Visit report: welding-cell supplier, robot arm

The customer supplies machine builders, who fit welding robots into their own cells. They want a six-axis arm for MIG/MAG welding, delivered with its stand, wire feeder and torch, and ready to connect. They expect to take 400 a year and aim for a works cost of 9,000 dollars each.

**What it has to do**
- Carry 8 kg at the flange and reach 1,490 mm from the base's turning axis to the wrist centre.
- Turn at least 150° each way at the base, and roll the wrist at least 150° each way.
- Move the first three axes at 200°/s and the next two at 250°/s.
- Repeat within ±0.1 mm at the wire tip.
- Keep the torch cable (22 mm, with 26 mm end fittings) from catching on clamps and fixtures.
- Carry its own 15 kg D300 wire spool, as the cells have no room for a wire stand.
- Stop the first three axes before they tear their cables if the controller fails.

**Where it works**
- Two shifts a day among spatter and grinding dust, IP54.
- Shoulder axis 800 to 1,000 mm above the floor, on no more than 700 x 700 mm of floor.
- No more than 330 kg complete with a full spool, for the builders' hoists.

**What it must fit**
- Floor anchors: M20 on a 520 mm square.
- Arm to stand: four M16 on a 300 mm square, because some builders use stands of their own.
- Torch mounts: 68 mm spigot, six M4 on a 55 mm circle, 4 mm dowel.
- The customer's cabinet: 220 V three-phase servo stages, 2.5 kW on average, and 24 V for brakes. Its two cables end in round plugs of shell size 28, with 37 and 35 poles.

Processes and suppliers are ours to choose.

**Design reasoning**

### What the stretched arm asks

The shoulder stands 165 mm in front of the turning axis. The lower arm is 635 mm long, and the wrist centre lies 660 mm forward of and 200 mm above the elbow axis. Stretched, that gives 165 + 635 + √(660² + 200²) = 1,490 mm.

This pose rules the design. With the link masses I expect, gravity asks about 566 N m at J2 and 179 N m at J3. Both are estimates, to be confirmed by weighing.

### Spool on the turret, feeder on the elbow

The feeder sits behind the elbow, so that the torch cable stays short. The spool could ride there too, but with its holder it weighs 21 kg. Behind the elbow, about 500 mm from J2, that adds 21 x 9.81 x 0.5 = 103 N m, and the total of 669 N m passes the 600 N m of the J2 reducer. The spool therefore goes on the turret, where it loads only J1. A 2 m conduit leads the wire to the feeder.

### The torch cable goes through the arm

A cable hung outside is cheaper, but it swings into the fixtures. I lead it through the elbow, along an open forearm and through the wrist. This sets the bores: 46 mm in the J4 reducer and 40 mm in the tool flange. A 30 x 1 mm stainless tube guides the cable through J4. Its bushes leave 27.6 mm, so the 26 mm fittings pass.

### Six drives

J1 to J3 have cycloidal reducers with built-in main bearings, rated at 490, 600 and 245 N m and with peaks of 2.5 times that. J1 and J2 each have the same type of 2 kW motor, and J3 has 1 kW.

- **J1** lifts no weight. The stretched arm has about 80 kg m² by estimate, so the 1,225 N m peak brings it to 240°/s in about 0.3 s. A motor on the axis would block the cables, so it stands 87 mm to the side and drives a hollow reducer through 21 and 66 teeth.
- **J2** needs 566 of its 600 N m.
- **J3** needs 179 of its 245 N m.
- **J4** has a hollow strain wave unit of 76 N m. A payload 0.3 m off its axis asks 8 x 9.81 x 0.3 = 24 N m.
- **J5** has a flat strain wave unit of 25 N m. This sets how far forward the payload may sit.
- **J6** gets 0.64 N m x 30 = 19 N m from its motor, rated at 16 N m after losses.

### A slim wrist

A motor on J5's own line would put 108 mm of length beside the seam. Both wrist motors therefore lie in the forearm, 264 and 336 mm behind the wrist centre, and drive by toothed belts.

For J6, a hollow strain wave unit would be simplest. One with room for the cable, like J4's, is 150 mm across, while the wrist is 110 mm. Instead, a shaft runs through the J5 unit to a bevel pair and a spur pair: 3 x 2 x 5 = 30 to 1. The flange turns in a 60 x 90 x 13 mm crossed roller bearing.

The price is backlash. The spur pair has 0.08 mm at 42.5 mm radius, and the bevels add a little, about 8 arcmin in all. J6 also turns when J5 moves, which the controller must correct.

### Cables across J1 and J4

Robot cable takes 360° of twist a metre. Even 150° at J1 needs 417 mm of free length, and the cable tube ends only 272 mm above the foot. The loom therefore goes down into the hollow pedestal, turns in a fixed loop and is clamped on the J1 axis 300 mm below the foot. From the clamp's edge to the tube's top it has 565 mm: 170° / 0.565 m = 301°/m. In return, the arm needs a hollow stand and can't be bolted to a flat floor.

J4's guard tube is only 169 mm long, too short for twisting. The four wrist leads turn with the forearm there. Behind the reducer they lie in a flat spiral of about 0.93 m, which winds and unwinds between a drum and a case.

### Iron below, aluminium above

At 400 a year, sand castings cost less than welded and straightened boxes, and their tooling is far cheaper than dies. The cost aim puts base and turret in ductile iron, where weight loads no lifting motor. The lower arm, elbow, forearm and wrist are A356-T6. With the same walls in iron, the lower arm would gain about 26 kg at 0.3 m, or 77 N m, and J2 would be overloaded.

Casting asks for draft, walls of about 8 to 9 mm in these large parts and stock on machined seats. The lower arm is a closed box with the harness inside. At its cable window, even J2's full 1,500 N m bends it to only about 20 MPa, so stiffness and casting set its walls.

The two large gears are hobbed last from 42CrMo4 sold at 30 HRC, which saves a quench and tooth grinding. Their pinions are case-hardened. Brackets and flat plates are laser-cut, and shafts and bushes are turned.

### Stops that give way

J1 to J3 meet 20 mm steel pins in polyurethane sleeves, about 2° (J1) and 3° (J2 and J3) past the controller's limits. A slow overrun is cushioned. At full speed the pin bends, and is then drawn by its thread and renewed. J3's pins stand in aluminium, so they are of softer steel, sit 68 mm deep and have a 16 mm waist that bends first. J4 to J6 have only the controller's limits.

### The stand

A 260 mm square tube, 8 mm thick, joins a 600 mm floor plate to a top plate with an opening for the loom. The stand is 450 mm high and brings the shoulder to 890 mm. A blow that bends J2's stop pin, near 50 kN at 112 mm, overturns it with about 6 kN m. That puts 6,000 / (2 x 0.3) = 10 kN on each M16 foot bolt that it pulls.

### Bought parts and sealing

Motors with brakes and absolute encoders, reducers, belts, the bevel pair, bearings, seals, plugs, torch, feeder and spool hub are bought. Lip seals and O-rings close the gear rooms. Grommets shield the cable ways, and drains empty base and turret. That alone would let grinding dust settle behind the base's sockets and bridge contacts that carry 220 V. A sleeve therefore stands 6 mm past the back of each socket, and is filled with polyurethane resin once the loom is tested. The battery board gets a coat of the same resin, and glue-lined shrink sleeves close the loom's joints.

### Building and servicing it

1. Weld and paint the stand.
2. Join turret, J1 reducer and base. Pull the tested loom up the tube and clamp it in its loop.
3. Lower this unit onto the stand by four M12 eye bolts.
4. Add the J1 motor, J2 drive, lower arm, elbow and forearm, then the wrist, which is built on the bench.
5. Close the forearm cover, coil the J4 leads with J4 at zero, then close the elbow's covers.
6. Fit feeder, torch and spool, and zero the axes by gauge pins and marks.

The belts lie behind covers, J4's also behind the lead case, and their motors slide on slotted plates to set tension. The encoder battery is changed from outside.

### Check against the brief

- **Payload 8 kg:** not shown yet. With its centre on J6's axis, up to about 180 mm in front of the flange, J2 has only 6% in hand by estimate. The masses must be confirmed, and the arm lightened if they are higher.
- **Reach 1,490 mm:** met to the nearest millimetre (1,489.6 mm).
- **Turning 150°:** met, 170° at J1 and 175° at J4. The spiral's travel is to be tested. The torch cable takes the turns of J4 and J6 together, 535° in about 0.85 m or 630°/m. Even robot cable doesn't take that, so the controller must limit their sum.
- **Speeds:** to be tested. The gearing is laid out for 225 to 247°/s and 278 to 285°/s, but the motors then run above their 3,000 rpm rating. Lifting the stretched arm at 200°/s takes 566 x 3.49 = 2.0 kW before losses, all that J2's motor has, so it suits short moves only. The motors' torque curves must be checked at up to 4,170 rpm.
- **±0.1 mm:** to be tested. The nozzle's end lies 44 mm off J6's axis, where 8 arcmin is already 0.1 mm of lost motion. The other axes' share must be worked out, and J6's spur pair cut with less backlash if the sum is over.
- **Torch cable clear of fixtures:** met in elbow and wrist; to be tested between them, where the conduit arches free beside the forearm's beam. At the ends of J5's range it bends to about R 60 by estimate, under three cable diameters, so cable and conduit are wear parts. J5's range must be cut to what the cable's maker allows.
- **Spool on board:** met, D300 on the turret.
- **Stops:** fitted on J1 to J3; the full-speed blow is to be tested.
- **IP54:** to be tested for motors, round plugs and gear rooms; missed for the cable ways and the plugs inside them, which are only shielded and drained. Before release, the plugs in elbow and forearm must be sealed to IP54, as grinding dust can bridge contacts that carry 220 V. Sealed pairs take more room, so the junction plate, the seat of the forearm's plug block and the loom's way through the arm have to be worked out for them. The model doesn't have this yet.
- **Shoulder height and floor:** met, 890 mm and 600 x 600 mm.
- **Mass 330 kg:** open. About 300 kg by estimate leaves under a tenth, so all parts must be weighed.
- **Anchors, foot bolts, torch pattern and plugs:** met, M20 on 520 mm, M16 on 300 mm, a 68 mm spigot with six M4 on 55 mm and a 4 mm dowel, and shell size 28 with 37 and 35 poles. A builder's own stand must be hollow; the customer has still to be asked whether theirs are.
- **2.5 kW average:** to be tested.
- **Two shifts a day:** not shown; the life of reducers, belts and cables has to be worked out.
- **9,000 dollars:** not costed; castings and bought parts must still be priced. Sand castings, iron below the shoulder, large gears without a quench and common motor types serve it.

design.py (build123d, millimetres) builds the pieces and their assembly, and ends with product, the parts list, where each made piece names the folder of its shop programs. Part 1 of 6:

FILE: design.py
"""Six-axis hollow-wrist arc welding robot, 8 kg at 1,490 mm, on its pedestal with feeder, torch and spool.

Each moving link has its own frame: x forward, y to the robot's left, z up. A spot is the pair of coordinates
across an axis: (x, y) across z, (x, z) across y, (y, z) across x. A level is the coordinate along it.
"""
import math
from collections import namedtuple
from functools import cache

from build123d import *


# ---------------------------------------------------------------- kinds of size
# A cut runs from the level where the tool comes in (start) to the level where it stops (end).
Facing = namedtuple("Facing", "name axis box start end")
Pocket = namedtuple("Pocket", "name axis box r start end")
Slot = namedtuple("Slot", "name axis spots d start end")  # from one spot to the other
# a seat has lead, the level of its mouth; play is added to its diameter, and bevel is the size of its lead-in
Bore = namedtuple("Bore", "name axis spots d start end cored lead play bevel", defaults=(0, None, 0, None))
Drill = namedtuple("Drill", "name axis spots d start end")
Ream = namedtuple("Ream", "name axis spots d start end")
Sink = namedtuple("Sink", "name axis spots d start end")
Tap = namedtuple("Tap", "name axis spots d start end through pitch", defaults=(False, None))
Servo = namedtuple("Servo", "frame length flange pilot circle screw shaft reach key")
Cycloid = namedtuple("Cycloid", "flange thick spigot depth circle count screw carrier face out_circle out_count out_screw bore ring")
Wave = namedtuple("Wave", "out thick out_spots body length circle count screw pilot nose hub end in_circle in_screw bore")
Belt = namedtuple("Belt", "small large teeth")
Gear = namedtuple("Gear", "module teeth backlash", defaults=(0.04,))  # backlash: what comes off each wheel's teeth, in modules
Connector = namedtuple("Connector", "poles pitch volts amps lead code")
Cover = namedtuple("Cover", "circles face crown edge wall screws seat")  # seat: from the joint face to the screw heads
# a turned piece: steps of (diameter, level where the step ends); a nose (level, diameter) tapers a step's end, to open a seal's lip,
# and a mouth flares a bore's end in the same way
Round = namedtuple("Round", "start outside inside noses mouths", defaults=((), ()))
Bevel = namedtuple("Bevel", "back back_d hub bore end pin_at pin")  # a bevel gear's body; levels are from the apex


def polar(r, angle, centre=(0, 0)):
    return centre[0] + r * math.cos(math.radians(angle)), centre[1] + r * math.sin(math.radians(angle))


def ring(circle, count, first=0, centre=(0, 0)):
    return [polar(circle / 2, first + 360 * k / count, centre) for k in range(count)]


def corners(u0, u1, v0, v1, r):
    """A rounded rectangle, as the circles that an outline runs round."""
    return [(u0 + r, v0 + r, r), (u1 - r, v0 + r, r), (u1 - r, v1 - r, r), (u0 + r, v1 - r, r)]


def rim(circles, inset, *places):
    """Spots inside an outline's edge; a place is the number of a circle and an angle on it."""
    return [polar(circles[k][2] - inset, angle, circles[k]) for k, angle in places]


def pitch_radius(teeth):
    return teeth * BELT_PITCH / (2 * math.pi)


def span(belt):
    """The distance between the pulleys of an endless belt."""
    b = BELT_PITCH * (belt.teeth - (belt.small + belt.large) / 2)
    return (b + math.sqrt(b * b - 8 * (pitch_radius(belt.large) - pitch_radius(belt.small)) ** 2)) / 4


def clamp_eye(d):
    """The middle of a P clamp's loop, from its screw and its seat."""
    return d / 2 + 11, d / 2 + 2.5


# ---------------------------------------------------------------- skeleton
PEDESTAL_H = 450
SHOULDER = (165, 440)
ARM_L = 635
ELBOW_RISE = 200
FOREARM_L = 660
FLANGE_X = 95
BASE_FRONT = 270
POSE = {"J1": -86, "J2": -35, "J3": 18.5, "J4": 0, "J5": 73, "J6": 0}
LIMITS = {"J1": (-170, 170), "J2": (-75, 110), "J3": (-85, 75), "J4": (-175, 175), "J5": (-128, 128), "J6": (-360, 360)}
OVERRUN = 3  # from the controller's limit to the buffer
CENTRE = [(0, 0)]

# ---------------------------------------------------------------- shop and standard sizes
STOCK = 3
DRAFT, LEAST_DRAFT = 1.5, 1.1
LEAD, RING_LEAD = 0.5, 1  # lead-ins; the larger one where an O-ring slides in
SLIP = 0.02  # comes off a pilot's diameter
PRESS = 0.02  # comes off the seat of a ball bearing's outer ring
MILLED = 0.06  # play in a seat that is finished with an end mill, not bored
CLAMP_GAP = 0.3  # stays open between screwed faces, so that the screws bear on the bearing ring whatever its width
SHIM = 0.5  # the middle of a set of DIN 988 rings, chosen at assembly
NOSE = 20  # the slope of a shaft's lead-in for a lip seal, DIN 3760
ZERO_PIN = 6  # at an axis' zero a gauge pin drops through a hole in one link into a hole in the next
PITCH = {3: 0.5, 4: 0.7, 5: 0.8, 6: 1, 8: 1.25, 10: 1.5, 12: 1.75, 16: 2}
CLEAR = {3: 3.4, 4: 4.5, 5: 5.5, 6: 6.6, 8: 9, 10: 11, 16: 17.5}
CAP = {3: (5.5, 2.5), 4: (7, 3), 5: (8.5, 4), 6: (10, 5), 8: (13, 6), 10: (16, 8), 12: (18, 10)}  # ISO 4762 head and key
CORD, GROOVE_W, GROOVE_H = 2, 2.7, 1.5  # O-rings
GASKET_T, GASKET_GAP, GASKET_W = 1, 0.8, 6  # free and fitted thickness, width
RUBBER_GRIP = 1.03  # a grommet's barrel against its hole
POST_STUD, POST_SEAT = 10, 14  # the hexagon posts under the harness clamps

# ---------------------------------------------------------------- drives
BIG_SERVO = Servo(100, 205, 12, 95, 115, 8, 19, 45, 6)
ELBOW_SERVO = Servo(80, 135, 10, 70, 90, 6, 19, 35, 6)
ROLL_SERVO = Servo(60, 116, 7.5, 50, 70, 4, 14, 30, 0)
WRIST_SERVO = Servo(60, 108, 7.5, 50, 70, 4, 11, 27, 0)
PILOT_H = 3
MOTOR_PLUG_D, MOTOR_PLUG_L, MOTOR_PLUG_THREAD, MOTOR_PLUG_GRIP = 21, 44, 17, 7  # M17 plugs on the J1 and J2 motors, drawn straight
J1_UNIT = Cycloid(222, 22, 182, 20, 204, 8, 10, 150, 77, 118, 9, 10, 66, 86)
J2_UNIT = Cycloid(183, 18, 150, 29, 168, 16, 8, 130, 37, 104, 12, 10, 37, 68)
J3_UNIT = Cycloid(133, 14, 110, 28, 123, 16, 5, 94, 28, 72, 9, 8, 25, 48)
J4_UNIT = Wave(150, 12, ring(136, 12, 15), 120, 69, 106, 8, 6, 92, 6, 82, 83, 72, 4, 46)
J5_UNIT = Wave(100, 10, [polar(43, 90 + 22.5 * k) for k in range(9)], 90, 28, 76, 8, 4, 56, 4, 36, 38, 28.5, 3, 21)
RATIO = {"J1": 32.54, "J2": 121, "J3": 107.66, "J4": 50, "J5": 50}
# the two large wheels are hobbed last, from bar that is sold tempered to 30 HRC, so no quench moves them; only the small pinions are hardened
J1_PINION, J1_WHEEL = Gear(2, 21), Gear(2, 66)
J6_PINION, J6_WHEEL = Gear(1, 17), Gear(1, 85)
BEVEL_PINION, BEVEL_WHEEL, BEVEL_FACE = Gear(1.25, 16, 0.02), Gear(1.25, 32, 0.02), 7  # sold as a lapped pair
BELT_PITCH, BELT_W, BELT_LAND, BELT_BACK = 5, 9, 0.57, 1.17  # HTD 5M
TOOTH_W, TOOTH_H = 3.175, 2.2
J4_BELT, J5_BELT, J6_BELT = Belt(20, 40, 82), Belt(16, 32, 134), Belt(16, 48, 170)

# ---------------------------------------------------------------- end stops of J1 to J3
# a sleeve cushions a slow overrun; at full speed the pin bends and takes up the blow, and is drawn out by its thread and renewed
STOP_D, STOP_SEAT, STOP_OUT, STOP_PRESS, BUFFER_D, BUFFER_H = 20, 45, 32, 0.03, 34, 30
# J3's pins stand in aluminium, so they are of softer steel, sit deeper and have a waist, which bends in a counterbore at under 20 kN
J3_STOP_SEAT, WAIST, WAIST_D, WAIST_R, WAIST_SLOPE, WAIST_ROOM = 68, (-16, 10), 16, 2.5, 30, 25


def stop_gap(lug, r):
    """The angle from an axis' limit to its stop pin, for a lug of that width at that radius."""
    return OVERRUN + math.degrees(math.asin((lug + BUFFER_D) / 2 / r))


# ---------------------------------------------------------------- pedestal
FLOOR_W, FLOOR_T, ANCHOR_SQUARE = 600, 19.05, 520
COLUMN_W, COLUMN_T, COLUMN_R = 260, 8, 16
TOP_T = 15.88
GUSSET_W, GUSSET_H, GUSSET_T = 150, 170, 9.53
COLUMN_L = PEDESTAL_H - FLOOR_T - TOP_T
VENT_D = 40  # drains base and column
LOOM_OPENING = corners(-45, 45, -40, 120, 20)  # in the top plate, for the loom's loop and its hanger

# ---------------------------------------------------------------- base
FOOT_W, FOOT_T, FOOT_SQUARE, FOOT_HOLE = 350, 20, 300, 22
FOOT_WASHER = (17, 30, 4)  # EN 14399-6, hardened: it carries the M16 nut over the foot's wide hole
FOOT_SPOTS = [(u * FOOT_SQUARE / 2, v * FOOT_SQUARE / 2) for u in (-1, 1) for v in (-1, 1)]
DRUM_D, DRUM_H, BASE_WALL = 340, 184, 9
BOX_W, BOX_FRONT, BOX_BACK, BOX_H, DUCT_W = 340, 182, 245, 164, 230
BOX_FOOT, BOX_DRAFT = 10, 1.2  # the box has its full width at this level, inside the foot
TURRET_Z = 187
CARRIER_Z = TURRET_Z - J1_UNIT.face
DECK_Z, DECK_D = 92, 166
TUBE_D, TUBE_BORE, TUBE_FLANGE, TUBE_FLANGE_T, TUBE_TOP = 50, 43, 80, 6, 272
TUBE_SPOTS = ring(68, 4, 45)
J1_BUFFER, J1_BUFFER_Z, J1_BUFFER_BOSS = (0, 206), 172, 44
J1_ZERO_R = 156
FOOT_DOWELS, FOOT_DOWEL_D, FOOT_DOWEL_L, FOOT_DOWEL_SEAT = [(-158, -114), (158, -114)], 10, 30, 14
# the second dowel stands in a slot, which takes up the error of their pitch
DOWEL_SLOT = [middle + way * (FOOT_DOWEL_D + play) / 2 for middle, play in zip(FOOT_DOWELS[1], (2, MILLED)) for way in (-1, 1)]
PANEL_W, PANEL_H, PANEL_T, PANEL_Z = 262, 120, 6.35, 80
PANEL_SPOTS = [(u, v) for u in (-121, -40, 40, 121) for v in (-52, 52)]
SOCKET_SPOTS = [(-78, -16), (-16, -16)]
SOCKET_W, SOCKET_THREAD, SOCKET_D, SOCKET_CIRCLE, SOCKET_L = 50.8, 44.4, 41, 56.1, 22  # MIL-DTL-5015, shell 28
POTTING_SLEEVE = (SOCKET_D, SOCKET_D + 2, 22)  # stands past the socket's back, and is filled with resin once the loom is tested
BOARD_AT, BOARD_W, BOARD_H, BOARD_T, STANDOFF_H = (62, 8), 76, 52, 1.6, 10
BOARD_SPOTS = [(u * (BOARD_W / 2 - 4), v * (BOARD_H / 2 - 4)) for u in (-1, 1) for v in (-1, 1)]
BATTERY_SPOTS = [(BOARD_AT[0] + u, BOARD_AT[1]) for u in (-38, 38)]
EARTH_SPOT, CELL_HOLE, OUTLET_SPOT = (-46, 26), 8, (62, -33)
BASE_SEAT = Bore("foot washer seats", "z", FOOT_SPOTS, 32, FOOT_T + 3, FOOT_T - 2)
CARRIER_HOLES = Drill("J1 carrier screws", "z", ring(J1_UNIT.out_circle, J1_UNIT.out_count), CLEAR[10], DECK_Z, CARRIER_Z)
TUBE_TAPS = Tap("cable tube screws", "z", TUBE_SPOTS, 5, DECK_Z, DECK_Z + 10)
PANEL_TAPS = Tap("connector plate screws", "y", [(u, v + PANEL_Z) for u, v in PANEL_SPOTS], 5, BOX_BACK, BOX_BACK - 10, True)
TOOLING_D = CLEAR[6]  # drains and hold-down holes, by which castings are screwed down on the machine
# the pedestal's plates are screwed down by holes inside the column while their edges are broken
FLOOR_HOLD, TOP_HOLD = [Drill("hold-down holes", "z", ring(280, 4, 45), TOOLING_D, t, 0) for t in (FLOOR_T, TOP_T)]
BASE_DRAINS = Drill("drains", "z", ring(240, 6), TOOLING_D, CARRIER_Z - 3, DECK_Z + 2)
# a hanger under the deck takes the loom down into the pedestal and clamps it on the J1 axis; from there it twists freely up to the turret
LOOP_W, UPPER_CLAMP_Z, LOWER_CLAMP_Z, BUNDLE_CLAMP_D = 96, -90, -300, 32
HANGER_T, HANGER_R, HANGER_TOP, HANGER_KNEE, HANGER_TIP_R = 6.35, 8, DECK_Z + 4.5, 50, 14
HANGER_Y, HANGER_TOE, HANGER_TOE_R, HANGER_PLAY = (82, 126), -24, 9, 0.3
BUNDLE_EYE, HANGER_X = clamp_eye(BUNDLE_CLAMP_D)
HANGER_BEND = (HANGER_X - HANGER_R, HANGER_TOP - HANGER_T - HANGER_R)
HANGER_SEAT = Pocket("seat of the loom hanger", "z", (HANGER_TOE - HANGER_PLAY, HANGER_X + HANGER_TOE_R, HANGER_Y[0] - HANGER_PLAY,
                                                      HANGER_Y[1] + HANGER_PLAY), HANGER_TOE_R, DECK_Z + 2, HANGER_TOP)
HANGER_TAPS = Tap("loom hanger screws", "z", [(HANGER_TOE + 12, y) for y in (HANGER_Y[0] + 10, HANGER_Y[1] - 10)], 6, HANGER_TOP, CARRIER_Z - 2, True)
BUNDLE_TAPS = Tap("bundle clamps", "x", [(LOOP_W - BUNDLE_EYE, UPPER_CLAMP_Z), (BUNDLE_EYE, LOWER_CLAMP_Z)], 6, HANGER_X, HANGER_X + HANGER_T, True)
# four M12 eye bolts, DIN 580, lift the folded arm: two in the foot and two in the sides of the connector box
FOOT_EYES = Tap("eye bolt threads", "z", [(-114, -156), (114, -156)], 12, BASE_SEAT.end, 0, True)
BOX_EYES = [Tap("eye bolt threads", "x", [(214, 120)], 12, way * (BOX_W / 2 - 2), way * (BOX_W / 2 - 23)) for way in (-1, 1)]
EYE_SINKS = [Sink("eye bolt threads", cut.axis, cut.spots, cut.d + 2, cut.start, cut.start + math.copysign(1, cut.end - cut.start))
             for cut in (FOOT_EYES, *BOX_EYES)]
# J1's grease goes in over the centre gear, and leaves under the reducer through a hose to the connector plate
J1_OUTLET = Tap("J1 grease outlet", "z", [(35, 0)], 10, DECK_Z, CARRIER_Z - 3, True, 1)
DECK_EARTH = Tap("earth", "z", [polar(114, 135)], 5, DECK_Z + 4, CARRIER_Z - 2, True)
STRAP_X = 146  # the earth strap from base to pedestal, which also takes the shop's earth
BASE_STRAP = Tap("earth strap", "y", [(STRAP_X, 62)], 8, BOX_BACK, BOX_BACK - 12, True)
TOP_STRAP = Tap("earth strap", "z", [(STRAP_X, 196)], 8, 0, TOP_T, True)
TOP_DOWELS = Ream("foot dowels", "z", FOOT_DOWELS, FOOT_DOWEL_D, TOP_T, -1)
PANEL_WINDOW = corners(-110, 110, PANEL_Z - 44, PANEL_Z + 44, 10)
BASE_REAR = Facing("connector face", "y", (-FOOT_W / 2 - 1, FOOT_W / 2 + 1, -STOCK, BOX_H + 1), BOX_BACK + STOCK, BOX_BACK)
BASE_CUTS = [
    Facing("foot", "z", (-FOOT_W / 2 - 1, FOOT_W / 2 + 1, -FOOT_W / 2 - 1, BOX_BACK + STOCK + 1), -STOCK, 0),
    Bore("underside of the deck", "z", CENTRE, 140, DECK_Z - STOCK, DECK_Z),
    Drill("foot bolts", "z", FOOT_SPOTS, FOOT_HOLE, 0, FOOT_T + 1),
    Bore("mouth of the cable tube seat", "z", CENTRE, TUBE_D, DECK_Z, DECK_Z + 2, 0, DECK_Z, bevel=RING_LEAD),
    Ream("foot dowel", "z", FOOT_DOWELS[:1], FOOT_DOWEL_D + SLIP, 0, FOOT_T + 1),
    Pocket("slot for the second dowel", "z", DOWEL_SLOT, FOOT_DOWEL_D / 2, 0, FOOT_T + 2),
    TUBE_TAPS,
    HANGER_SEAT,
    HANGER_TAPS,
    Bore("seat of the earth lug", "z", DECK_EARTH.spots, 32, DECK_Z + 2, DECK_EARTH.start),
    Bore("top of the deck", "z", CENTRE, DECK_D + 10, CARRIER_Z + 5 + STOCK, CARRIER_Z + 5),
    Bore("J1 carrier seat", "z", CENTRE, J1_UNIT.carrier, CARRIER_Z + 5, CARRIER_Z, 0, CARRIER_Z + 5, MILLED),
    Bore("cable tube seat", "z", CENTRE, TUBE_D, CARRIER_Z, DECK_Z - 1, 0, CARRIER_Z),
    CARRIER_HOLES._replace(start=CARRIER_Z, end=DECK_Z),
    Bore("sump of the grease outlet", "z", J1_OUTLET.spots, POST_SEAT, CARRIER_Z, J1_OUTLET.end),
    BASE_SEAT,
    BASE_SEAT._replace(name="eye bolt seats", spots=FOOT_EYES.spots),
    Bore("buffer seat", "z", [J1_BUFFER], J1_BUFFER_BOSS + 4, J1_BUFFER_Z + STOCK, J1_BUFFER_Z),
    Ream("stop pin", "z", [J1_BUFFER], STOP_D, J1_BUFFER_Z, J1_BUFFER_Z - STOP_SEAT - 1),
    Ream("J1 zero", "z", [(0, J1_ZERO_R)], ZERO_PIN, DRUM_H, DRUM_H - 12),
]

# ---------------------------------------------------------------- turret
# z, half width, reach forward; above the rim, the core's print
TURRET_ROWS = [(178, 181, 183), (235, 186, 190), (300, 190, 212), (400, 191, 248), (470, 190, 256), (550, 184, 252)]
TURRET_WALL, TURRET_FLOOR, RIM_Z, NOTCH_Z = 8, 198, 328, 246
CHEEK_R, CHEEK_LEFT, CHEEK_RIGHT, CHEEK_RIM = 93, 18, -55, 11
CHEEK = [(167, 205, 12), (*SHOULDER, CHEEK_R), (72, 205, 12)]
HUB_D, CHAMBER_Z, J1_MOTOR_Z = 234, 240, 264
J1_MOTOR_TURN = 76
J1_MOTOR = polar(J1_PINION.module * (J1_PINION.teeth + J1_WHEEL.teeth) / 2, J1_MOTOR_TURN)
J1_BEARING, J1_BEARING_Z, J1_SEAL = (60, 78, 10), 240, (TUBE_D, 72, 8)
J1_BEARING_ROOM = 1  # stays open over the bearing, so that the turret seats on the reducer's flange alone
J1_SEAT_TOP = J1_BEARING_Z + J1_BEARING[2] + J1_BEARING_ROOM
J1_SEAL_Z = J1_BEARING_Z + J1_BEARING[2] + 2 + J1_SEAL[2]
J1_GEAR_Z, J1_GEAR_W, J1_GEAR_SPOTS = 219, 18, ring(82, 6)
INPUT_SEAL = (35, 52, 7)
J2_MOTOR_Y, J2_WALL_Y = 3, -23
J1_SEAL_TOP = J1_MOTOR_Z - PILOT_H  # the motor's pilot presses its input seal home
J1_LUG_X, LUG_R = 199, 13
J2_STOP_R, J2_LUG, J2_ZERO_R, ZERO_LUG_L = 112, (44, 30), 106, 25
J2_STOP_GAP, J2_ZERO = stop_gap(J2_LUG[0], J2_STOP_R), polar(J2_ZERO_R, 90, SHOULDER)
J2_BUFFERS = [polar(J2_STOP_R, 90 - a, SHOULDER) for a in (LIMITS["J2"][0] - J2_STOP_GAP, LIMITS["J2"][1] + J2_STOP_GAP)]
SPOOL_PAD_Y, SPOOL_PAD = 195, (-42, 42, 252, 316)
SPOOL_TAPS = Tap("spool bracket screws", "y", [(u, v) for u in (-28, 28) for v in (266, 302)], 8, SPOOL_PAD_Y, SPOOL_PAD_Y - 24, True)
J1_CASE_TAPS = Tap("J1 case screws", "z", ring(J1_UNIT.circle, J1_UNIT.count, J1_MOTOR_TURN + 22.5), 10, TURRET_Z, TURRET_Z + 21)
J1_MOTOR_TAPS = Tap("J1 motor screws", "z", ring(BIG_SERVO.circle, 4, J1_MOTOR_TURN + 45, J1_MOTOR), 8, J1_MOTOR_Z, J1_MOTOR_Z - 15)
J2_CASE_TAPS = Tap("J2 case screws", "y", ring(J2_UNIT.circle, J2_UNIT.count, 0, SHOULDER), 8, CHEEK_RIGHT, CHEEK_RIGHT + 20)
J2_MOTOR_TAPS = Tap("J2 motor screws", "y", ring(BIG_SERVO.circle, 4, 45, SHOULDER), 8, J2_MOTOR_Y, J2_MOTOR_Y - 15)
J2_STOPS = Ream("J2 stop pins", "y", J2_BUFFERS, STOP_D, CHEEK_RIGHT, CHEEK_RIGHT + STOP_SEAT + 1)
J1_PLUG = Tap("J1 grease inlet and air vent", "z", [polar(66, 190), polar(66, 250)], 10, J1_MOTOR_Z, CHAMBER_Z - 1, True, 1)
J2_PLUG = Tap("J2 grease plug", "x", [(-22, SHOULDER[1] + 42)], 10, SHOULDER[0] + 76, SHOULDER[0] + 58, False, 1)
CHEEK_TAPS = Tap("gauge threads", "z", [(SHOULDER[0] + 22, y) for y in (-44, -28)], 4, SHOULDER[1] + 87, SHOULDER[1] + 79.5)
HUB_TOP = J1_MOTOR_Z - 13
TURRET_POSTS = Tap("harness posts", "z", [polar(96, -70), polar(96, 185)], 6, HUB_TOP - 2, HUB_TOP - 14)
TURRET_DRAINS = Drill("drains", "z", ring(300, 4, 45), TOOLING_D, TURRET_Z, TURRET_FLOOR + 1)
TURRET_CUTS = [
    Facing("underside", "z", (-184, J1_LUG_X + LUG_R + 1, -184, 184), TURRET_Z - 2 * STOCK, TURRET_Z),
    Bore("J1 case seat", "z", CENTRE, J1_UNIT.spigot, TURRET_Z, TURRET_Z + J1_UNIT.depth + 2, 172, TURRET_Z, MILLED, RING_LEAD),
    # the mesh loads the outer ring from one side only, so it is a sliding fit, and the turret is lowered over it
    Bore("centre gear bearing seat", "z", CENTRE, J1_BEARING[1] + SLIP, CHAMBER_Z - 2, J1_SEAT_TOP, 0, CHAMBER_Z),
    Bore("J1 seal seat", "z", CENTRE, J1_SEAL[1], J1_SEAT_TOP, J1_SEAL_Z, 0, J1_SEAT_TOP),
    Bore("way for the cable tube", "z", CENTRE, 56, J1_SEAL_Z, J1_MOTOR_Z + STOCK + 1),
    J1_CASE_TAPS,
    TURRET_DRAINS,
    Ream("J1 zero", "z", [(-J1_ZERO_R, 0)], ZERO_PIN, TURRET_Z, TURRET_FLOOR + 1),
    Bore("J1 motor face", "z", [J1_MOTOR], 142, J1_MOTOR_Z + STOCK, J1_MOTOR_Z),
    Bore("grease plug face", "z", J1_PLUG.spots, 30, J1_MOTOR_Z + STOCK, J1_MOTOR_Z),
    Bore("J1 motor pilot", "z", [J1_MOTOR], BIG_SERVO.pilot, J1_MOTOR_Z, J1_MOTOR_Z - PILOT_H - 1, 0, J1_MOTOR_Z),
    Bore("J1 input seal seat", "z", [J1_MOTOR], INPUT_SEAL[1], J1_SEAL_TOP - 1, J1_SEAL_TOP - INPUT_SEAL[2] - 0.2, 0, J1_SEAL_TOP - 1),
    Bore("room for the pinion", "z", [J1_MOTOR], 49, J1_SEAL_TOP - INPUT_SEAL[2] - 0.2, TURRET_Z + J1_UNIT.depth - 2),
    J1_MOTOR_TAPS,
    J1_PLUG,
    Bore("seats of the harness posts", "z", TURRET_POSTS.spots, POST_SEAT, HUB_TOP + 1, TURRET_POSTS.start),
    TURRET_POSTS,
    Bore("gauge seats", "z", CHEEK_TAPS.spots, 9, CHEEK_TAPS.start + 5, CHEEK_TAPS.start),
    CHEEK_TAPS,
    Bore("J2 case face", "y", [SHOULDER], 2 * CHEEK_R + 4, CHEEK_RIGHT - STOCK, CHEEK_RIGHT, 130),
    Bore("J2 buffer seats", "y", J2_BUFFERS, BUFFER_D + 10, CHEEK_RIGHT - STOCK, CHEEK_RIGHT),
    Bore("J2 case seat", "y", [SHOULDER], J2_UNIT.spigot, CHEEK_RIGHT, J2_WALL_Y, 0, CHEEK_RIGHT, MILLED, RING_LEAD),
    Bore("way for the input gear", "y", [SHOULDER], 40, J2_WALL_Y, J2_MOTOR_Y - 15, 0, J2_WALL_Y),  # the motor's side is set from this bore
    J2_CASE_TAPS,
    J2_STOPS,
    Ream("J2 zero", "y", [J2_ZERO], ZERO_PIN, CHEEK_RIGHT, CHEEK_RIGHT + ZERO_LUG_L + 1),
    Pocket("back of the zero lug", "y", (SHOULDER[0] - 22, SHOULDER[0] + 22, SHOULDER[1] + CHEEK_R + 0.5, J2_ZERO[1] + 18), 9, 2, CHEEK_RIGHT + ZERO_LUG_L),
    Facing("spool bracket pad", "y", SPOOL_PAD, SPOOL_PAD_Y + STOCK, SPOOL_PAD_Y),
    SPOOL_TAPS,
    Pocket("J2 motor face", "y", [middle + way * 54 for middle in SHOULDER for way in (-1, 1)], 9, J2_MOTOR_Y + STOCK, J2_MOTOR_Y),
    Bore("J2 motor pilot", "y", [SHOULDER], BIG_SERVO.pilot, J2_MOTOR_Y, J2_MOTOR_Y - PILOT_H - 1, 0, J2_MOTOR_Y),
    Bore("J2 seal seat", "y", [SHOULDER], INPUT_SEAL[1], J2_MOTOR_Y - PILOT_H - 1, J2_MOTOR_Y - 16, 0, J2_MOTOR_Y - PILOT_H - 1),
    J2_MOTOR_TAPS,
    Bore("J2 grease plug face", "x", J2_PLUG.spots, 18, J2_PLUG.start + 13, J2_PLUG.start),
    J2_PLUG,
]

# ---------------------------------------------------------------- lower arm
ARM_PARTING, ARM_WALL, ARM_INNER = -136, 9, -120
ARM_ROWS = [(z, rear, front, outer, ARM_INNER) for z, rear, front, outer in [
    (20, -76, 76, -188), (100, -101, 46, -200), (180, -116, 26, -205), (270, -122, 15, -207),
    (370, -119, 15, -202), (465, -109, 22, -184), (555, -92, 38, -162), (640, -66, 61, -146)]]
ELBOW = (0, ARM_L)
J2_FACE = CHEEK_RIGHT - J2_UNIT.face
J3_CASE_Y = -82
J3_FACE = J3_CASE_Y - J3_UNIT.face
ARM_HUBS = [((0, 0), 180, J2_FACE, -138, 134), (ELBOW, 140, J3_FACE, -150, 98)]  # spot, diameter, carrier face, outer face, recess
ARM_WEB = 20
ARM_MOUTH, ARM_WINDOW = corners(-66, 10, -187, -146, 12), corners(-78, -8, 410, 515, 32)  # where the harness goes in and out
J3_STOP_R, J3_LUG, J3_ZERO_R = 89, (40, 28), 86
# the blocks that meet the stop pins: middle, width and height, level of the tip, zero hole
ARM_LUGS = [(J2_STOP_R, J2_LUG, CHEEK_RIGHT - 10, J2_ZERO_R), (ARM_L - J3_STOP_R, J3_LUG, J3_CASE_Y - 10, ARM_L - J3_ZERO_R)]
CLAMP_Y = -211
CLAMP_TAPS = Tap("dress pack clamps", "y", [(-44, 225), (-48, 345)], 6, CLAMP_Y, CLAMP_Y + 12)
J2_ARM_HOLES = Drill("J2 carrier screws", "y", ring(J2_UNIT.out_circle, J2_UNIT.out_count), CLEAR[10], J2_FACE, J2_FACE - ARM_WEB)
J3_ARM_HOLES = Drill("J3 carrier screws", "y", ring(J3_UNIT.out_circle, J3_UNIT.out_count, 0, ELBOW), CLEAR[8], J3_FACE, J3_FACE - ARM_WEB)
ARM_HOLD = Drill("hold-down holes", "y", [(-54, 85), (-30, 96), (-57, 462), (-29, 462)], TOOLING_D, ARM_INNER, -152)
ARM_POST = Tap("harness post", "y", [(-20, 440)], 6, ARM_INNER - 12, ARM_INNER, True)
ARM_EARTH = Tap("earth", "y", [(-43, 484)], 5, ARM_INNER - 16, ARM_INNER - 7)
GAUGE_PAD, GAUGE_PAD_Y = corners(-15, 15, 492, 506, 4), ARM_INNER + 5
GAUGE_TAPS = Tap("gauge pad", "y", [(-8, 499), (8, 499)], 4, GAUGE_PAD_Y, GAUGE_PAD_Y - 7.5)
# the grease leaves J2 and J3 through the middle of the arm's hubs, where a key also reaches the input gear's screw
ARM_PLUGS = [Tap("grease outlet", "y", [spot], 10, face - ARM_WEB, face, True, 1) for spot, d, face, outer, recess in ARM_HUBS]
ARM_CUTS = [
    Bore("J2 screw face", "y", CENTRE, 126, J2_FACE - ARM_WEB - STOCK, J2_FACE - ARM_WEB),
    Bore("J3 screw face", "y", [ELBOW], 91, J3_FACE - ARM_WEB - STOCK, J3_FACE - ARM_WEB),
    Bore("clamp seats", "y", CLAMP_TAPS.spots, 30, CLAMP_Y - STOCK, CLAMP_Y),
    CLAMP_TAPS,
    Bore("J2 hub", "y", CENTRE, 184, J2_FACE + 3 + STOCK, J2_FACE + 3),
    Bore("J3 hub", "y", [ELBOW], 142, J3_FACE + 3 + STOCK, J3_FACE + 3),
    Bore("J2 carrier seat", "y", CENTRE, J2_UNIT.carrier, J2_FACE + 3, J2_FACE, 0, J2_FACE + 3, MILLED),
    Bore("J3 carrier seat", "y", [ELBOW], J3_UNIT.carrier, J3_FACE + 3, J3_FACE, 0, J3_FACE + 3, MILLED),
    *[Bore("zero hole", "y", [(0, zero)], ZERO_PIN, tip, tip - 8, 0, tip, SLIP) for middle, size, tip, zero in ARM_LUGS],
    J2_ARM_HOLES,
    J3_ARM_HOLES,
]

# ---------------------------------------------------------------- belt motors' plate
PLATE_T, PLATE_EAR, PLATE_TRAVEL, PLATE_WASHER = 4.76, 37, 1.5, 0.8
ROUND_PLATE_D = 87  # J4's plate also closes the window round its motor
PLATE = [(24, -24, 6), (24, 24, 6), (2, PLATE_EAR, 6), (-2, PLATE_EAR, 6), (-24, 24, 6), (-24, -24, 6), (-2, -PLATE_EAR, 6), (2, -PLATE_EAR, 6)]
PLATE_TAPS = Tap("motor screws", "z", ring(ROLL_SERVO.circle, 4, 45), 4, PLATE_T, 0, True)
SMALL_PULLEY_HUB = 7

# ---------------------------------------------------------------- elbow
J4_AXIS = (0, ELBOW_RISE)
BARREL_D, BARREL_BACK, BARREL_FRONT, ELBOW_WALL = 186, 90, 251, 8
J4_FACE = 256
J4_WALL = J4_FACE - J4_UNIT.length
J4_WALL_BACK = J4_WALL - 14
J4_MOTOR_TURN, J4_MOTOR_X = -10, 133
J4_MOTOR = polar(span(J4_BELT), J4_MOTOR_TURN, J4_AXIS)
J4_BELT_X = 109
BELT_CASE = [(*J4_AXIS, BARREL_D / 2), (*J4_MOTOR, 61)]
BELT_COVER_X, COVER_WALL = 36, 5
BUSH_D, BUSH_FLANGE, BUSH_FLANGE_T, BUSH_CIRCLE, BUSH_FACE, BUSH_END = 44, 66, 5, 56, BELT_COVER_X + 2, BELT_COVER_X + 12
BUSH_TAPS = Tap("tube bush screws", "x", ring(BUSH_CIRCLE, 4, 45, J4_AXIS), 4, BUSH_FACE, BUSH_END, True)
TORCH_CABLE_D, TORCH_END_D, CONDUIT_D, CABLE_BORE = 22, 26, 42, 46  # the cable is threaded through the arm with both its end fittings on
TORCH_TUBE_D, TORCH_TUBE_WALL = 30, 1  # parts the torch cable from the wrist motors' leads, which lie round it and turn with it
# two half clamps at each end of the conduit; their rib lies in its last groove
HALF_CLAMP_T, HALF_CLAMP_W, HALF_CLAMP_GAP, RIB_D, RIB = 13, 48, 0.2, 38.5, (3.5, 5)
HALF_CLAMP_R, HALF_CLAMP_SPREAD, CONDUIT_GAP = 36, 18, 0.5


def half_clamp_spots(*turns):
    return [polar(HALF_CLAMP_R, turn + way * HALF_CLAMP_SPREAD) for turn in turns for way in (-1, 1)]


HALF_CLAMP = [(HALF_CLAMP_GAP + 0.5, 0.5 - HALF_CLAMP_W / 2, 0.5), (10, 10 - HALF_CLAMP_W / 2, 10), *[(*spot, 5) for spot in half_clamp_spots(0)],
              (10, HALF_CLAMP_W / 2 - 10, 10), (HALF_CLAMP_GAP + 0.5, HALF_CLAMP_W / 2 - 0.5, 0.5)]
HALF_CLAMP_CUTS = [Bore("conduit seat", "z", CENTRE, CONDUIT_D, HALF_CLAMP_T, RIB[1], 0, HALF_CLAMP_T, MILLED, 1.5),
                   Bore("rib", "z", CENTRE, RIB_D, RIB[1], RIB[0] - 1),
                   Drill("screws", "z", half_clamp_spots(0), CLEAR[4], HALF_CLAMP_T, 0),
                   Bore("room for the last ridge", "z", CENTRE, CONDUIT_D + 0.5, 0, RIB[0])]
J3_HUB_D, J3_WALL_Y = 150, J3_CASE_Y + J3_UNIT.depth + 3
NECK_ROWS = [(-66, 22, 58, -44, 14), (-40, 46, 94, -58, 30), (0, 49, 130, -62, 34), (50, 52, 174, -62, 34), (90, 72, 216, -60, 34),
             (135, 104, 244, -52, 36)]
NECK_TOE = 36  # the neck ends bluntly on the hub
TOP_RIBS, RIB_Z = (110, 172), ELBOW_RISE + 116
HARNESS_BOX, HARNESS_BOX_Y, HARNESS_COVER_Y = corners(94, 204, 143, 281, 22), -155, -203
SPOUT, SPOUT_Z, SPOUT_W, SPOUT_PROUD, SPOUT_SLOPE = (146, -178), 114, 54, 8, (168, 182)
NOTCH_W, NOTCH_L, NOTCH_FLOOR = 40, 36, 2 * SPOUT[1] - HARNESS_BOX_Y  # the trunks' way through the spout is open to the joint face
# power trunk, signal trunk and earth lead across J3, as two offsets from their middle and a diameter; each trunk has a spatter sleeve
# of its own there and bends by itself, on 3.5 diameters or more
POWER_SLEEVE, SIGNAL_SLEEVE, ELBOW_BOND = ELBOW_LEADS = [(-6.5, 0, 17), (8.5, 0, 13), (2, 10, 3)]
GROMMET_SPREAD, ARM_CLAMP_LEAN = 1.2, 15  # they part in the grommet; the lower arm's clamp leans back, which widens their loop
# the trunks meet the motors' leads on a plate, with a power and an encoder connector for each axis; no two have the same size and key
JUNCTION_Y, JUNCTION_T, JUNCTION_X, JUNCTION_PITCH, JUNCTION_ROWS = -125, 1.9, 163, 16, (210, 238)
JUNCTION_SCREWS = [(181, 228), (181, 253)]
JUNCTION_PLATE = [(109, 197, 4), (170, 197, 4), (177, 219, -3), *[(*spot, 6) for spot in JUNCTION_SCREWS], (109, 255, 4)]
HEAVY_PLUG, LIGHT_PLUG, SIGNAL_PLUG = (6, 5.7, 600, 23, 6), (6, 4.2, 600, 9, 5), (8, 3, 250, 5, 4)
CONNECTORS = {f"J{code + 3} {use}": Connector(*size, code) for code in range(4)
              for use, size in (("power", LIGHT_PLUG if code else HEAVY_PLUG), ("encoder", SIGNAL_PLUG))}
JUNCTION_SPOTS = [(JUNCTION_X - JUNCTION_PITCH * code, z) for code in range(4) for z in JUNCTION_ROWS]
SHELL_BACK, SHELL_FLOOR, SHELL_MOUTH, PLUG_BACK, SHELL_WALL, LATCH_Z = -8, 6, 16, 26, 1, 12  # levels from the plate's front
BOOT, BOOT_Y, BOOT_HOLE = (116, 60), 37, 30
FEEDER_PAD, FEEDER_Z = (-30, 30, -70, -8), 88
J3_STOP_GAP, J3_ZERO = stop_gap(J3_LUG[0], J3_STOP_R), (0, -J3_ZERO_R)
J3_BUFFERS = [polar(J3_STOP_R, a - 90) for a in (LIMITS["J3"][0] - J3_STOP_GAP, LIMITS["J3"][1] + J3_STOP_GAP)]
J3_CASE_TAPS = Tap("J3 case screws", "y", ring(J3_UNIT.circle, J3_UNIT.count), 5, J3_CASE_Y, J3_CASE_Y + 13)
J3_MOTOR_TAPS = Tap("J3 motor screws", "y", ring(ELBOW_SERVO.circle, 4, 45), 6, 0, -12)
J3_STOPS = Ream("J3 stop pins", "y", J3_BUFFERS, STOP_D, J3_CASE_Y, J3_CASE_Y + J3_STOP_SEAT + 1)
J4_UNIT_HOLES = Drill("J4 housing screws", "x", ring(J4_UNIT.circle, J4_UNIT.count, 22.5, J4_AXIS), CLEAR[6], J4_WALL, J4_WALL_BACK)
J4_PLATE_TAPS = Tap("J4 motor plate screws", "x", ring(2 * PLATE_EAR, 2, J4_MOTOR_TURN + 90, J4_MOTOR), 4, J4_MOTOR_X, J4_MOTOR_X + 11, True)
BELT_COVER_TAPS = Tap("belt cover screws", "x", rim(BELT_CASE, 8, (0, 75), (0, 140), (0, 205), (0, 266), (1, -55), (1, 35)), 5, BARREL_BACK,
                      BARREL_BACK + 12)
HARNESS_COVER_TAPS = Tap("harness cover screws", "y", rim(HARNESS_BOX, 9, (0, 225), (1, 315), (2, 45), (3, 135)), 5, HARNESS_BOX_Y,
                         HARNESS_BOX_Y + 12)
JUNCTION_TAPS = Tap("junction plate screws", "y", JUNCTION_SCREWS, 4, JUNCTION_Y, JUNCTION_Y + 10)
ELBOW_EARTH = Tap("earth", "y", [(182, 213)], 5, JUNCTION_Y, JUNCTION_Y + 9)
TRUNK_POST = Tap("trunk post", "y", [(172, 163)], 6, -146, -134)
ELBOW_JIG = [JUNCTION_TAPS, ELBOW_EARTH, TRUNK_POST]
FEEDER_TAPS = Tap("feeder bracket screws", "z", [(u, v) for u in (-17, 17) for v in (-56, -22)], 8, FEEDER_Z, FEEDER_Z - 17)
RIB_TAPS = Tap("accessory threads", "z", [(u, v) for u in TOP_RIBS for v in (-20, 20)], 6, RIB_Z, RIB_Z - 10)
J4_HOLD = Drill("hold-down holes", "x", ring(142, 4, 45, J4_AXIS), TOOLING_D, J4_WALL + STOCK, J4_WALL_BACK - STOCK - 1)
J4_BLANKS = Tap("blanking screws", "x", J4_HOLD.spots, 8, J4_HOLD.start, J4_HOLD.end, True)  # shut the belt room after machining
LEAD_CASE_SPOTS, LONG_POST, CASE_STUD_L, CASE_STUD_IN = ring(148, 2, 120), 80, 55, 10  # case and lid slide onto a stud in each post
ELBOW_POST = Tap("lead case posts", "x", [(y, ELBOW_RISE + z) for y, z in LEAD_CASE_SPOTS], 6, J4_WALL_BACK - 2, J4_WALL_BACK + 9.5)
MARK_Z, MARK_Y, MARK_L = 46, 92, 20  # the lugs whose slots line up at J4's zero
J3_PLUG = Tap("J3 grease plug", "x", [(-38, -22)], 10, -67, -42, True, 1)

ELBOW_CUTS = [
    Facing("harness cover face", "y", (90, 208, 139, 285), HARNESS_BOX_Y - STOCK, HARNESS_BOX_Y),
    HARNESS_COVER_TAPS,
    Pocket("junction plate seat", "y", (166, 194, 204, 260), 9, JUNCTION_Y - STOCK, JUNCTION_Y),
    Bore("seat of the trunk post", "y", TRUNK_POST.spots, 18, TRUNK_POST.start - 2, TRUNK_POST.start),
    Bore("J3 case face", "y", CENTRE, J3_HUB_D + 4, J3_CASE_Y - STOCK, J3_CASE_Y, 80),
    Bore("J3 buffer seats", "y", J3_BUFFERS, BUFFER_D + 8, J3_CASE_Y - STOCK, J3_CASE_Y),
    Bore("J3 case seat", "y", CENTRE, J3_UNIT.spigot, J3_CASE_Y, J3_WALL_Y, 96, J3_CASE_Y, MILLED, RING_LEAD),
    Bore("way for the input gear", "y", CENTRE, 40, -25, -15, 0, -24),  # the motor's side is set from this bore
    J3_CASE_TAPS,
    Bore("room for the stop pins to bend", "y", J3_BUFFERS, WAIST_ROOM, J3_CASE_Y, J3_CASE_Y - WAIST[0]),
    J3_STOPS,
    Ream("J3 zero", "y", [J3_ZERO], ZERO_PIN, J3_CASE_Y, J3_CASE_Y + ZERO_LUG_L + 1),
    Pocket("back of the zero lug", "y", (-22, 22, J3_ZERO[1] - 18, -J3_HUB_D / 2 - 0.5), 9, 2, J3_CASE_Y + ZERO_LUG_L),
    Pocket("J3 motor face", "y", (-43, 43, -43, 43), 9, STOCK, 0),
    Bore("J3 motor pilot", "y", CENTRE, ELBOW_SERVO.pilot, 0, -PILOT_H - 1, 0, 0),
    Bore("J3 seal seat", "y", CENTRE, INPUT_SEAL[1], -PILOT_H - 1, -16, 0, -PILOT_H - 1),
    J3_MOTOR_TAPS,
    Bore("boot face", "y", [BOOT], 62, BOOT_Y + STOCK, BOOT_Y),
    Bore("boot hole", "y", [BOOT], BOOT_HOLE, BOOT_Y, BOOT_Y - 16),
    Facing("belt cover face", "x", (-95, 190, ELBOW_RISE - 95, ELBOW_RISE + 95), BARREL_BACK - 12, BARREL_BACK),
    Bore("J4 motor plate seat", "x", [J4_MOTOR], ROUND_PLATE_D + 2 * PLATE_TRAVEL, J4_MOTOR_X - STOCK, J4_MOTOR_X, 56),
    Bore("J4 screw face", "x", [J4_AXIS], 122, J4_WALL_BACK - STOCK, J4_WALL_BACK, 80),
    Bore("seats of the lead case posts", "x", ELBOW_POST.spots, POST_SEAT, ELBOW_POST.start - 3, ELBOW_POST.start),
    J4_PLATE_TAPS,
    BELT_COVER_TAPS,
    Bore("J3 grease plug face", "x", J3_PLUG.spots, 18, J3_PLUG.start - 9, J3_PLUG.start),
    J3_PLUG,
    Facing("front of the barrel", "x", (-95, 95, ELBOW_RISE - 95, ELBOW_RISE + 95), BARREL_FRONT + 6, BARREL_FRONT),
    Bore("J4 housing face", "x", [J4_AXIS], 126, J4_WALL + STOCK, J4_WALL, 80),
    Bore("J4 housing seat", "x", [J4_AXIS], J4_UNIT.pilot, J4_WALL, J4_WALL_BACK - 1, 80, J4_WALL),
    J4_UNIT_HOLES,
    Pocket("zero slot", "y", (BARREL_FRONT - 13, BARREL_FRONT + 12, ELBOW_RISE + MARK_Z - 3, ELBOW_RISE + MARK_Z + 3), 2.5, MARK_Y, MARK_Y - 4),
    Facing("accessory ribs", "z", (TOP_RIBS[0] - 10, TOP_RIBS[1] + 10, -36, 36), RIB_Z + STOCK + 1, RIB_Z),
    RIB_TAPS,
    Pocket("feeder bracket pad", "z", (-42, 42, -92, 12), 10, FEEDER_Z + STOCK + 1, FEEDER_Z),
    FEEDER_TAPS,
]
GUARD_D, GUARD_BORE, GUARD_FLANGE, GUARD_FLANGE_T, GUARD_BACK, GUARD_SPOTS = 45, 43, 66, 3, 90, ring(57, 4, 45)
# the wrist motors' four leads cross J4 side by side in a flat spiral, which winds and unwinds between a drum on the guard tube
# and a case on the elbow; they are tied to both, so in the J4 bore they neither twist nor slide
WRIST_LEAD_D, SPIRAL_X, SPIRAL_W, SPIRAL_WALL, SPIRAL_START, SPIRAL_END = 5, 72, 24, 3, 190, 3 * 360 + 270
SPIRAL_BACK, SPIRAL_FRONT = SPIRAL_X - SPIRAL_W / 2, SPIRAL_X + SPIRAL_W / 2
LEAD_DRUM_D, LEAD_HUB_D, LEAD_HUB_FLATS, LEAD_HUB_L = 56, 64, 62, 11
LEAD_CASE_BORE, LEAD_CASE_EYE, LEAD_CASE_EAR, LEAD_CASE_FRONT = 136, LEAD_DRUM_D + 3, 7, ELBOW_POST.start - LONG_POST
LID_BACK, LEAD_DRUM_BACK, LEAD_DRUM_FRONT = SPIRAL_BACK - SPIRAL_WALL, SPIRAL_BACK - 2 * SPIRAL_WALL, GUARD_BACK + LEAD_HUB_L
# the leads are laid in from the rear, through a gap in each wall; the angles are those of its two round ends
LEAD_GAP_W, CASE_GAP, DRUM_GAP = 15.875, (SPIRAL_START - 31, SPIRAL_START - 14), (SPIRAL_END + 42, SPIRAL_END + 93)
SMALL_SLOT_W, TIE_HOLE, TIE_HOLE_PITCH, TIED_W = 6.35, 5.5, 22, 19.5
LEAD_CASE = [circle for spot in LEAD_CASE_SPOTS for circle in ((0, 0, LEAD_CASE_BORE / 2 + SPIRAL_WALL), (*spot, LEAD_CASE_EAR))]
LEAD_CASE_CUTS = [
    Bore("room for the spiral", "z", CENTRE, LEAD_CASE_BORE, SPIRAL_BACK, SPIRAL_FRONT),
    Bore("way for the drum", "z", CENTRE, LEAD_CASE_EYE, SPIRAL_FRONT, LEAD_CASE_FRONT + LEAD),
    Bore("room for the drum's hub", "z", CENTRE, LEAD_HUB_D + 8, LEAD_CASE_FRONT, SPIRAL_FRONT + SPIRAL_WALL, LEAD_CASE_EYE),
    Slot("gap for the leads", "z", [polar(LEAD_CASE_BORE / 2 + 2, angle) for angle in CASE_GAP], LEAD_GAP_W, SPIRAL_BACK, LEAD_CASE_FRONT + LEAD),
    *[Slot("notch for the tie", "z", [polar(LEAD_CASE_BORE / 2 + out, SPIRAL_START) for out in (0, SPIRAL_WALL + 1)], SMALL_SLOT_W, face,
           SPIRAL_X + way * TIED_W / 2) for face, way in ((SPIRAL_BACK, -1), (LEAD_CASE_FRONT, 1))],
    Drill("screws", "z", LEAD_CASE_SPOTS, CLEAR[6], SPIRAL_BACK, LEAD_CASE_FRONT),
]
LEAD_DRUM_CUTS = [
    *[Slot("seat of a drum screw", "z", [(x, way * (LEAD_HUB_FLATS + SMALL_SLOT_W) / 2) for x in (-LEAD_HUB_D / 4, LEAD_HUB_D / 4)], SMALL_SLOT_W,
           LEAD_DRUM_FRONT, GUARD_BACK - LEAD) for way in (-1, 1)],
    Slot("gap for the leads", "z", [polar((LEAD_DRUM_D - SPIRAL_WALL) / 2, angle) for angle in DRUM_GAP], LEAD_GAP_W, LEAD_DRUM_BACK, SPIRAL_FRONT),
]
DRUM_TIE_HOLES = Drill("holes for the tie", "y", [(0, SPIRAL_X + way * TIE_HOLE_PITCH / 2) for way in (-1, 1)], TIE_HOLE, -LEAD_DRUM_D / 2, -GUARD_D / 2)
DRUM_TAPS = [Tap("drum screws", "y", [(0, GUARD_BACK + LEAD_HUB_L / 2)], 3, way * LEAD_HUB_FLATS / 2, way * GUARD_D / 2, True) for way in (-1, 1)]

# ---------------------------------------------------------------- forearm
WRIST = (FOREARM_L, 0)
ROOT_BACK, ROOT_FLANGE, ROOT_FRONT, ROOT_D, COLLAR_BORE = J4_FACE - 3, 278, 312, 176, 116
BEAM_INNER, BEAM_FACE, BEAM_WALL, BEAM_COVER_Y = -80, -122, 8, -147
BEAM = [(268, -44, 14), (288, -37, 21), (410, -112, -104), (*WRIST, 57), (556, 19, 60), (508, 188, -100), (410, 86, 40), (296, 102, 24),
        (268, 72, 14)]
MOTOR_Z, MOTOR_CASE_Y = 76, 48
J5_MOTOR, J6_MOTOR = [(FOREARM_L - math.sqrt(span(belt) ** 2 - MOTOR_Z ** 2), MOTOR_Z) for belt in (J5_BELT, J6_BELT)]
J5_MOTOR_Y, J6_MOTOR_Y, J5_BELT_Y, J6_BELT_Y = -100, -113, -122.5, -135.25
MOTOR_CASE, MOTOR_ROOM = corners(279, 444, MOTOR_Z - 42, MOTOR_Z + 42, 20), corners(288, 433, MOTOR_Z - 32, MOTOR_Z + 32, 8)
SHELF = [(296, -46, 9), (368, -8, 6), (300, -32, 9)]
BEAM_RECESS = [(490, 6, 7), (566, -12, 7), (552, 46, 7)]
# a hood in the collar holds the conduit's clamp, and hides the leads' way from the J4 bore to the belt room
HOOD_BACK, HOOD_X, HOOD_TURNS = 296, 304, (-28, 152)  # the clamp is turned so that a key passes between shelf and motor housing
HOOD_TAPS = Tap("conduit clamp screws", "x", half_clamp_spots(*HOOD_TURNS), 4, HOOD_X, HOOD_BACK - 2)
HOOD = [(0, 0, 32), *[(*spot, 7) for spot in HOOD_TAPS.spots[:2]], (2, 40, 24), (-52, 40, 24), (-52, 4, 26)]
LEAD_WAY = (ROOT_FLANGE, HOOD_BACK, -14, 14)
WRIST_PLUGS, WRIST_PLUGS_H = (338, 380, 0, 22), 20  # the motors' own leads end here, under the cover
J5_FACE = -78
J5_MARK = (-3, 3, 53.5, 66)  # the notches in nose and wrist that line up at J5's zero
J5_WEB = J5_FACE - J5_UNIT.length
J4_OUTPUT_TAPS = Tap("J4 output screws", "x", J4_UNIT.out_spots, 5, J4_FACE, J4_FACE + 15)
J5_UNIT_HOLES = Drill("J5 housing screws", "y", ring(J5_UNIT.circle, J5_UNIT.count, 22.5, WRIST), CLEAR[4], J5_WEB, J5_WEB - 6)
J5_PLATE_TAPS, J6_PLATE_TAPS = [Tap("motor plate screws", "y", ring(2 * PLATE_EAR, 2, 90, at), 4, y, y + 10)
                                for at, y in ((J5_MOTOR, J5_MOTOR_Y), (J6_MOTOR, J6_MOTOR_Y))]
WRIST_PLUG_TAPS = Tap("plug block screws", "y", [(WRIST_PLUGS[0] + 8, 11), (WRIST_PLUGS[1] - 8, 11)], 4, J5_MOTOR_Y, J5_MOTOR_Y + 12)
FOREARM_CLAMP_TAP = Tap("lead clamp", "y", [(316, -12)], 6, J5_MOTOR_Y, J5_MOTOR_Y + 12)
LEAD_BOSSES = WRIST_PLUG_TAPS.spots + FOREARM_CLAMP_TAP.spots
BEAM_COVER_TAPS = Tap("forearm cover screws", "y",
                      rim(BEAM, 7, (0, 225), (2, 280), (3, -95), (3, -20), (3, 45), (4, 80), (5, 66), (7, 160), (8, 230)), 4, BEAM_FACE, BEAM_FACE + 11)
FOREARM_CUTS = [
    Facing("cover face", "y", (ROOT_BACK - 7, FOREARM_L + 60, -62, 130), BEAM_FACE - STOCK, BEAM_FACE),
    *[Pocket("motor plate seat", "y", (x - 35, x + 35, z - 45, z + 45), 9, BEAM_FACE, y)
      for (x, z), y in ((J5_MOTOR, J5_MOTOR_Y), (J6_MOTOR, J6_MOTOR_Y))],
    Bore("J5 screw face", "y", [WRIST], 85, J5_WEB - 6 - STOCK, J5_WEB - 6),
    Bore("seats of plug block and clamp", "y", LEAD_BOSSES, 18, J5_MOTOR_Y - STOCK, J5_MOTOR_Y),
    J6_PLATE_TAPS,
    BEAM_COVER_TAPS,
    Bore("face of the nose", "y", [WRIST], 170, BEAM_INNER + STOCK, BEAM_INNER, 84),
    Bore("room for the J5 unit", "y", [WRIST], J5_UNIT.out + 3, BEAM_INNER, J5_WEB),
    Bore("J5 housing seat", "y", [WRIST], J5_UNIT.pilot, J5_WEB, J5_WEB - 7, 0, J5_WEB),
    J5_UNIT_HOLES,
    Pocket("J5 zero notch", "y", (FOREARM_L + J5_MARK[0], FOREARM_L + J5_MARK[1], *J5_MARK[2:]), 2.5, BEAM_INNER + 1, BEAM_INNER - 8),
    Pocket("zero slot", "y", (ROOT_BACK - 12, ROOT_BACK + 13, MARK_Z - 3, MARK_Z + 3), 2.5, MARK_Y, MARK_Y - 4),
    Facing("root face", "x", (BEAM_FACE - 3, MARK_Y + 1, -90, 130), ROOT_BACK - 6, ROOT_BACK),
    Bore("J4 output seat", "x", CENTRE, J4_UNIT.out, ROOT_BACK, J4_FACE, 0, ROOT_BACK, MILLED),
    Bore("room for the guard tube's flange", "x", CENTRE, GUARD_FLANGE + 4, J4_FACE, J4_FACE + 8),
    Bore("room for the leads", "x", CENTRE, 52, J4_FACE + 8, HOOD_BACK),
    Bore("tube bush seat", "x", CENTRE, CABLE_BORE, HOOD_BACK, HOOD_X + 1, 0, HOOD_BACK),
    J4_OUTPUT_TAPS,
]
FOREARM_JIG = [J5_PLATE_TAPS, WRIST_PLUG_TAPS, FOREARM_CLAMP_TAP, HOOD_TAPS]

# ---------------------------------------------------------------- wrist
WRIST_D, WRIST_BACK, WRIST_FACE, DISC_Y, BEVEL_CASE_Y = 110, 22, 56, -54, -25
PINION_AXIS = (-J6_PINION.module * (J6_PINION.teeth + J6_WHEEL.teeth) / 2, 0)
WRIST_END = [(0, 0, WRIST_D / 2), (J5_FACE + 14, 20, 14), (J5_FACE + 14, -20, 14)]
J6_BEARING, J6_REAR_SEAL, J6_FRONT_SEAL = (60, 90, 13), (45, 58, 7), (68, 82, 7)
REAR_BEARING, FRONT_BEARING, QUILL_SEAL = (12, 28, 8), (10, 19, 5), (12, 16, 3)
# the quill's two needle bearings, HK1210
NEEDLE_BEARING_BORE = 12  # shaft diameter, inside the needles
NEEDLE_BEARING_OD = 16  # outside diameter, once pressed in
NEEDLE_BEARING_L = 10  # width
NEEDLE_BEARING_NEEDLE = 1.5  # needle diameter
NEEDLE_BEARING_N = 22  # needles
NEEDLE_BEARING_WALL = 0.5  # cup wall
REAR_BEARING_X = 26.5
REAR_BEARING_FRONT = REAR_BEARING_X + REAR_BEARING[2]
GEAR_ROOM_X, J6_GEAR_X, J6_GEAR_W, J6_GEAR_SPOTS = 38, 42, 12, ring(53, 8)
J6_BEARING_X, RETAINER_FRONT = 63, 87
J6_BEARING_FRONT = J6_BEARING_X + J6_BEARING[2]
RETAINER_X = J6_BEARING_FRONT + 3
FLANGE_D, FLANGE_BORE, FLANGE_CIRCLE, FLANGE_TURN = 68, 40, 55, 43.52
FLANGE_SPOTS, FLANGE_DOWEL = ring(FLANGE_CIRCLE, 6, FLANGE_TURN), polar(FLANGE_CIRCLE / 2, FLANGE_TURN + 30)
QUILL_D, QUILL_FLANGE, QUILL_FLANGE_T, QUILL_END, QUILL_SPOTS = 20, 62, 4, -125.5, ring(46, 4, 45)
QUILL_FACE, NEEDLES_Y = J5_FACE + QUILL_FLANGE_T, (-90, QUILL_END + QUILL_SEAL[2] + 1)
DOWEL_SPOTS, DOWEL_D, DOWEL_L = [polar(50, 60), (-67, 18)], 4, 12
WRIST_SCREW_Y = -65
WRIST_SEAT_X, WRIST_TURNS = WRIST_BACK + 2.5, (90, 270)  # the conduit's clamp
WRIST_CLAMP_TAPS = Tap("conduit clamp screws", "x", half_clamp_spots(*WRIST_TURNS), 4, WRIST_SEAT_X, WRIST_SEAT_X + 8.2)
RETAINER_TAPS = Tap("retainer screws", "x", ring(100, 6, 30), 4, WRIST_FACE, WRIST_FACE - 10)
WRIST_HOLES = Drill("J5 output screws", "y", J5_UNIT.out_spots, CLEAR[4], J5_FACE, WRIST_SCREW_Y + 1)
WRIST_ACCESSORY = Tap("accessory thread", "z", [(32, 26)], 6, 51, 41)
# the grease goes in at the bevel gears, passes the rear bearing and leaves at the J6 gear
J6_PLUGS = [Tap("J6 grease inlet", "y", [(-7, 0)], 10, BEVEL_CASE_Y - 4, BEVEL_CASE_Y - 14, True, 1),
            Tap("J6 grease outlet", "y", [(46, 0)], 10, WRIST_D / 2 - 2, 44, True, 1)]
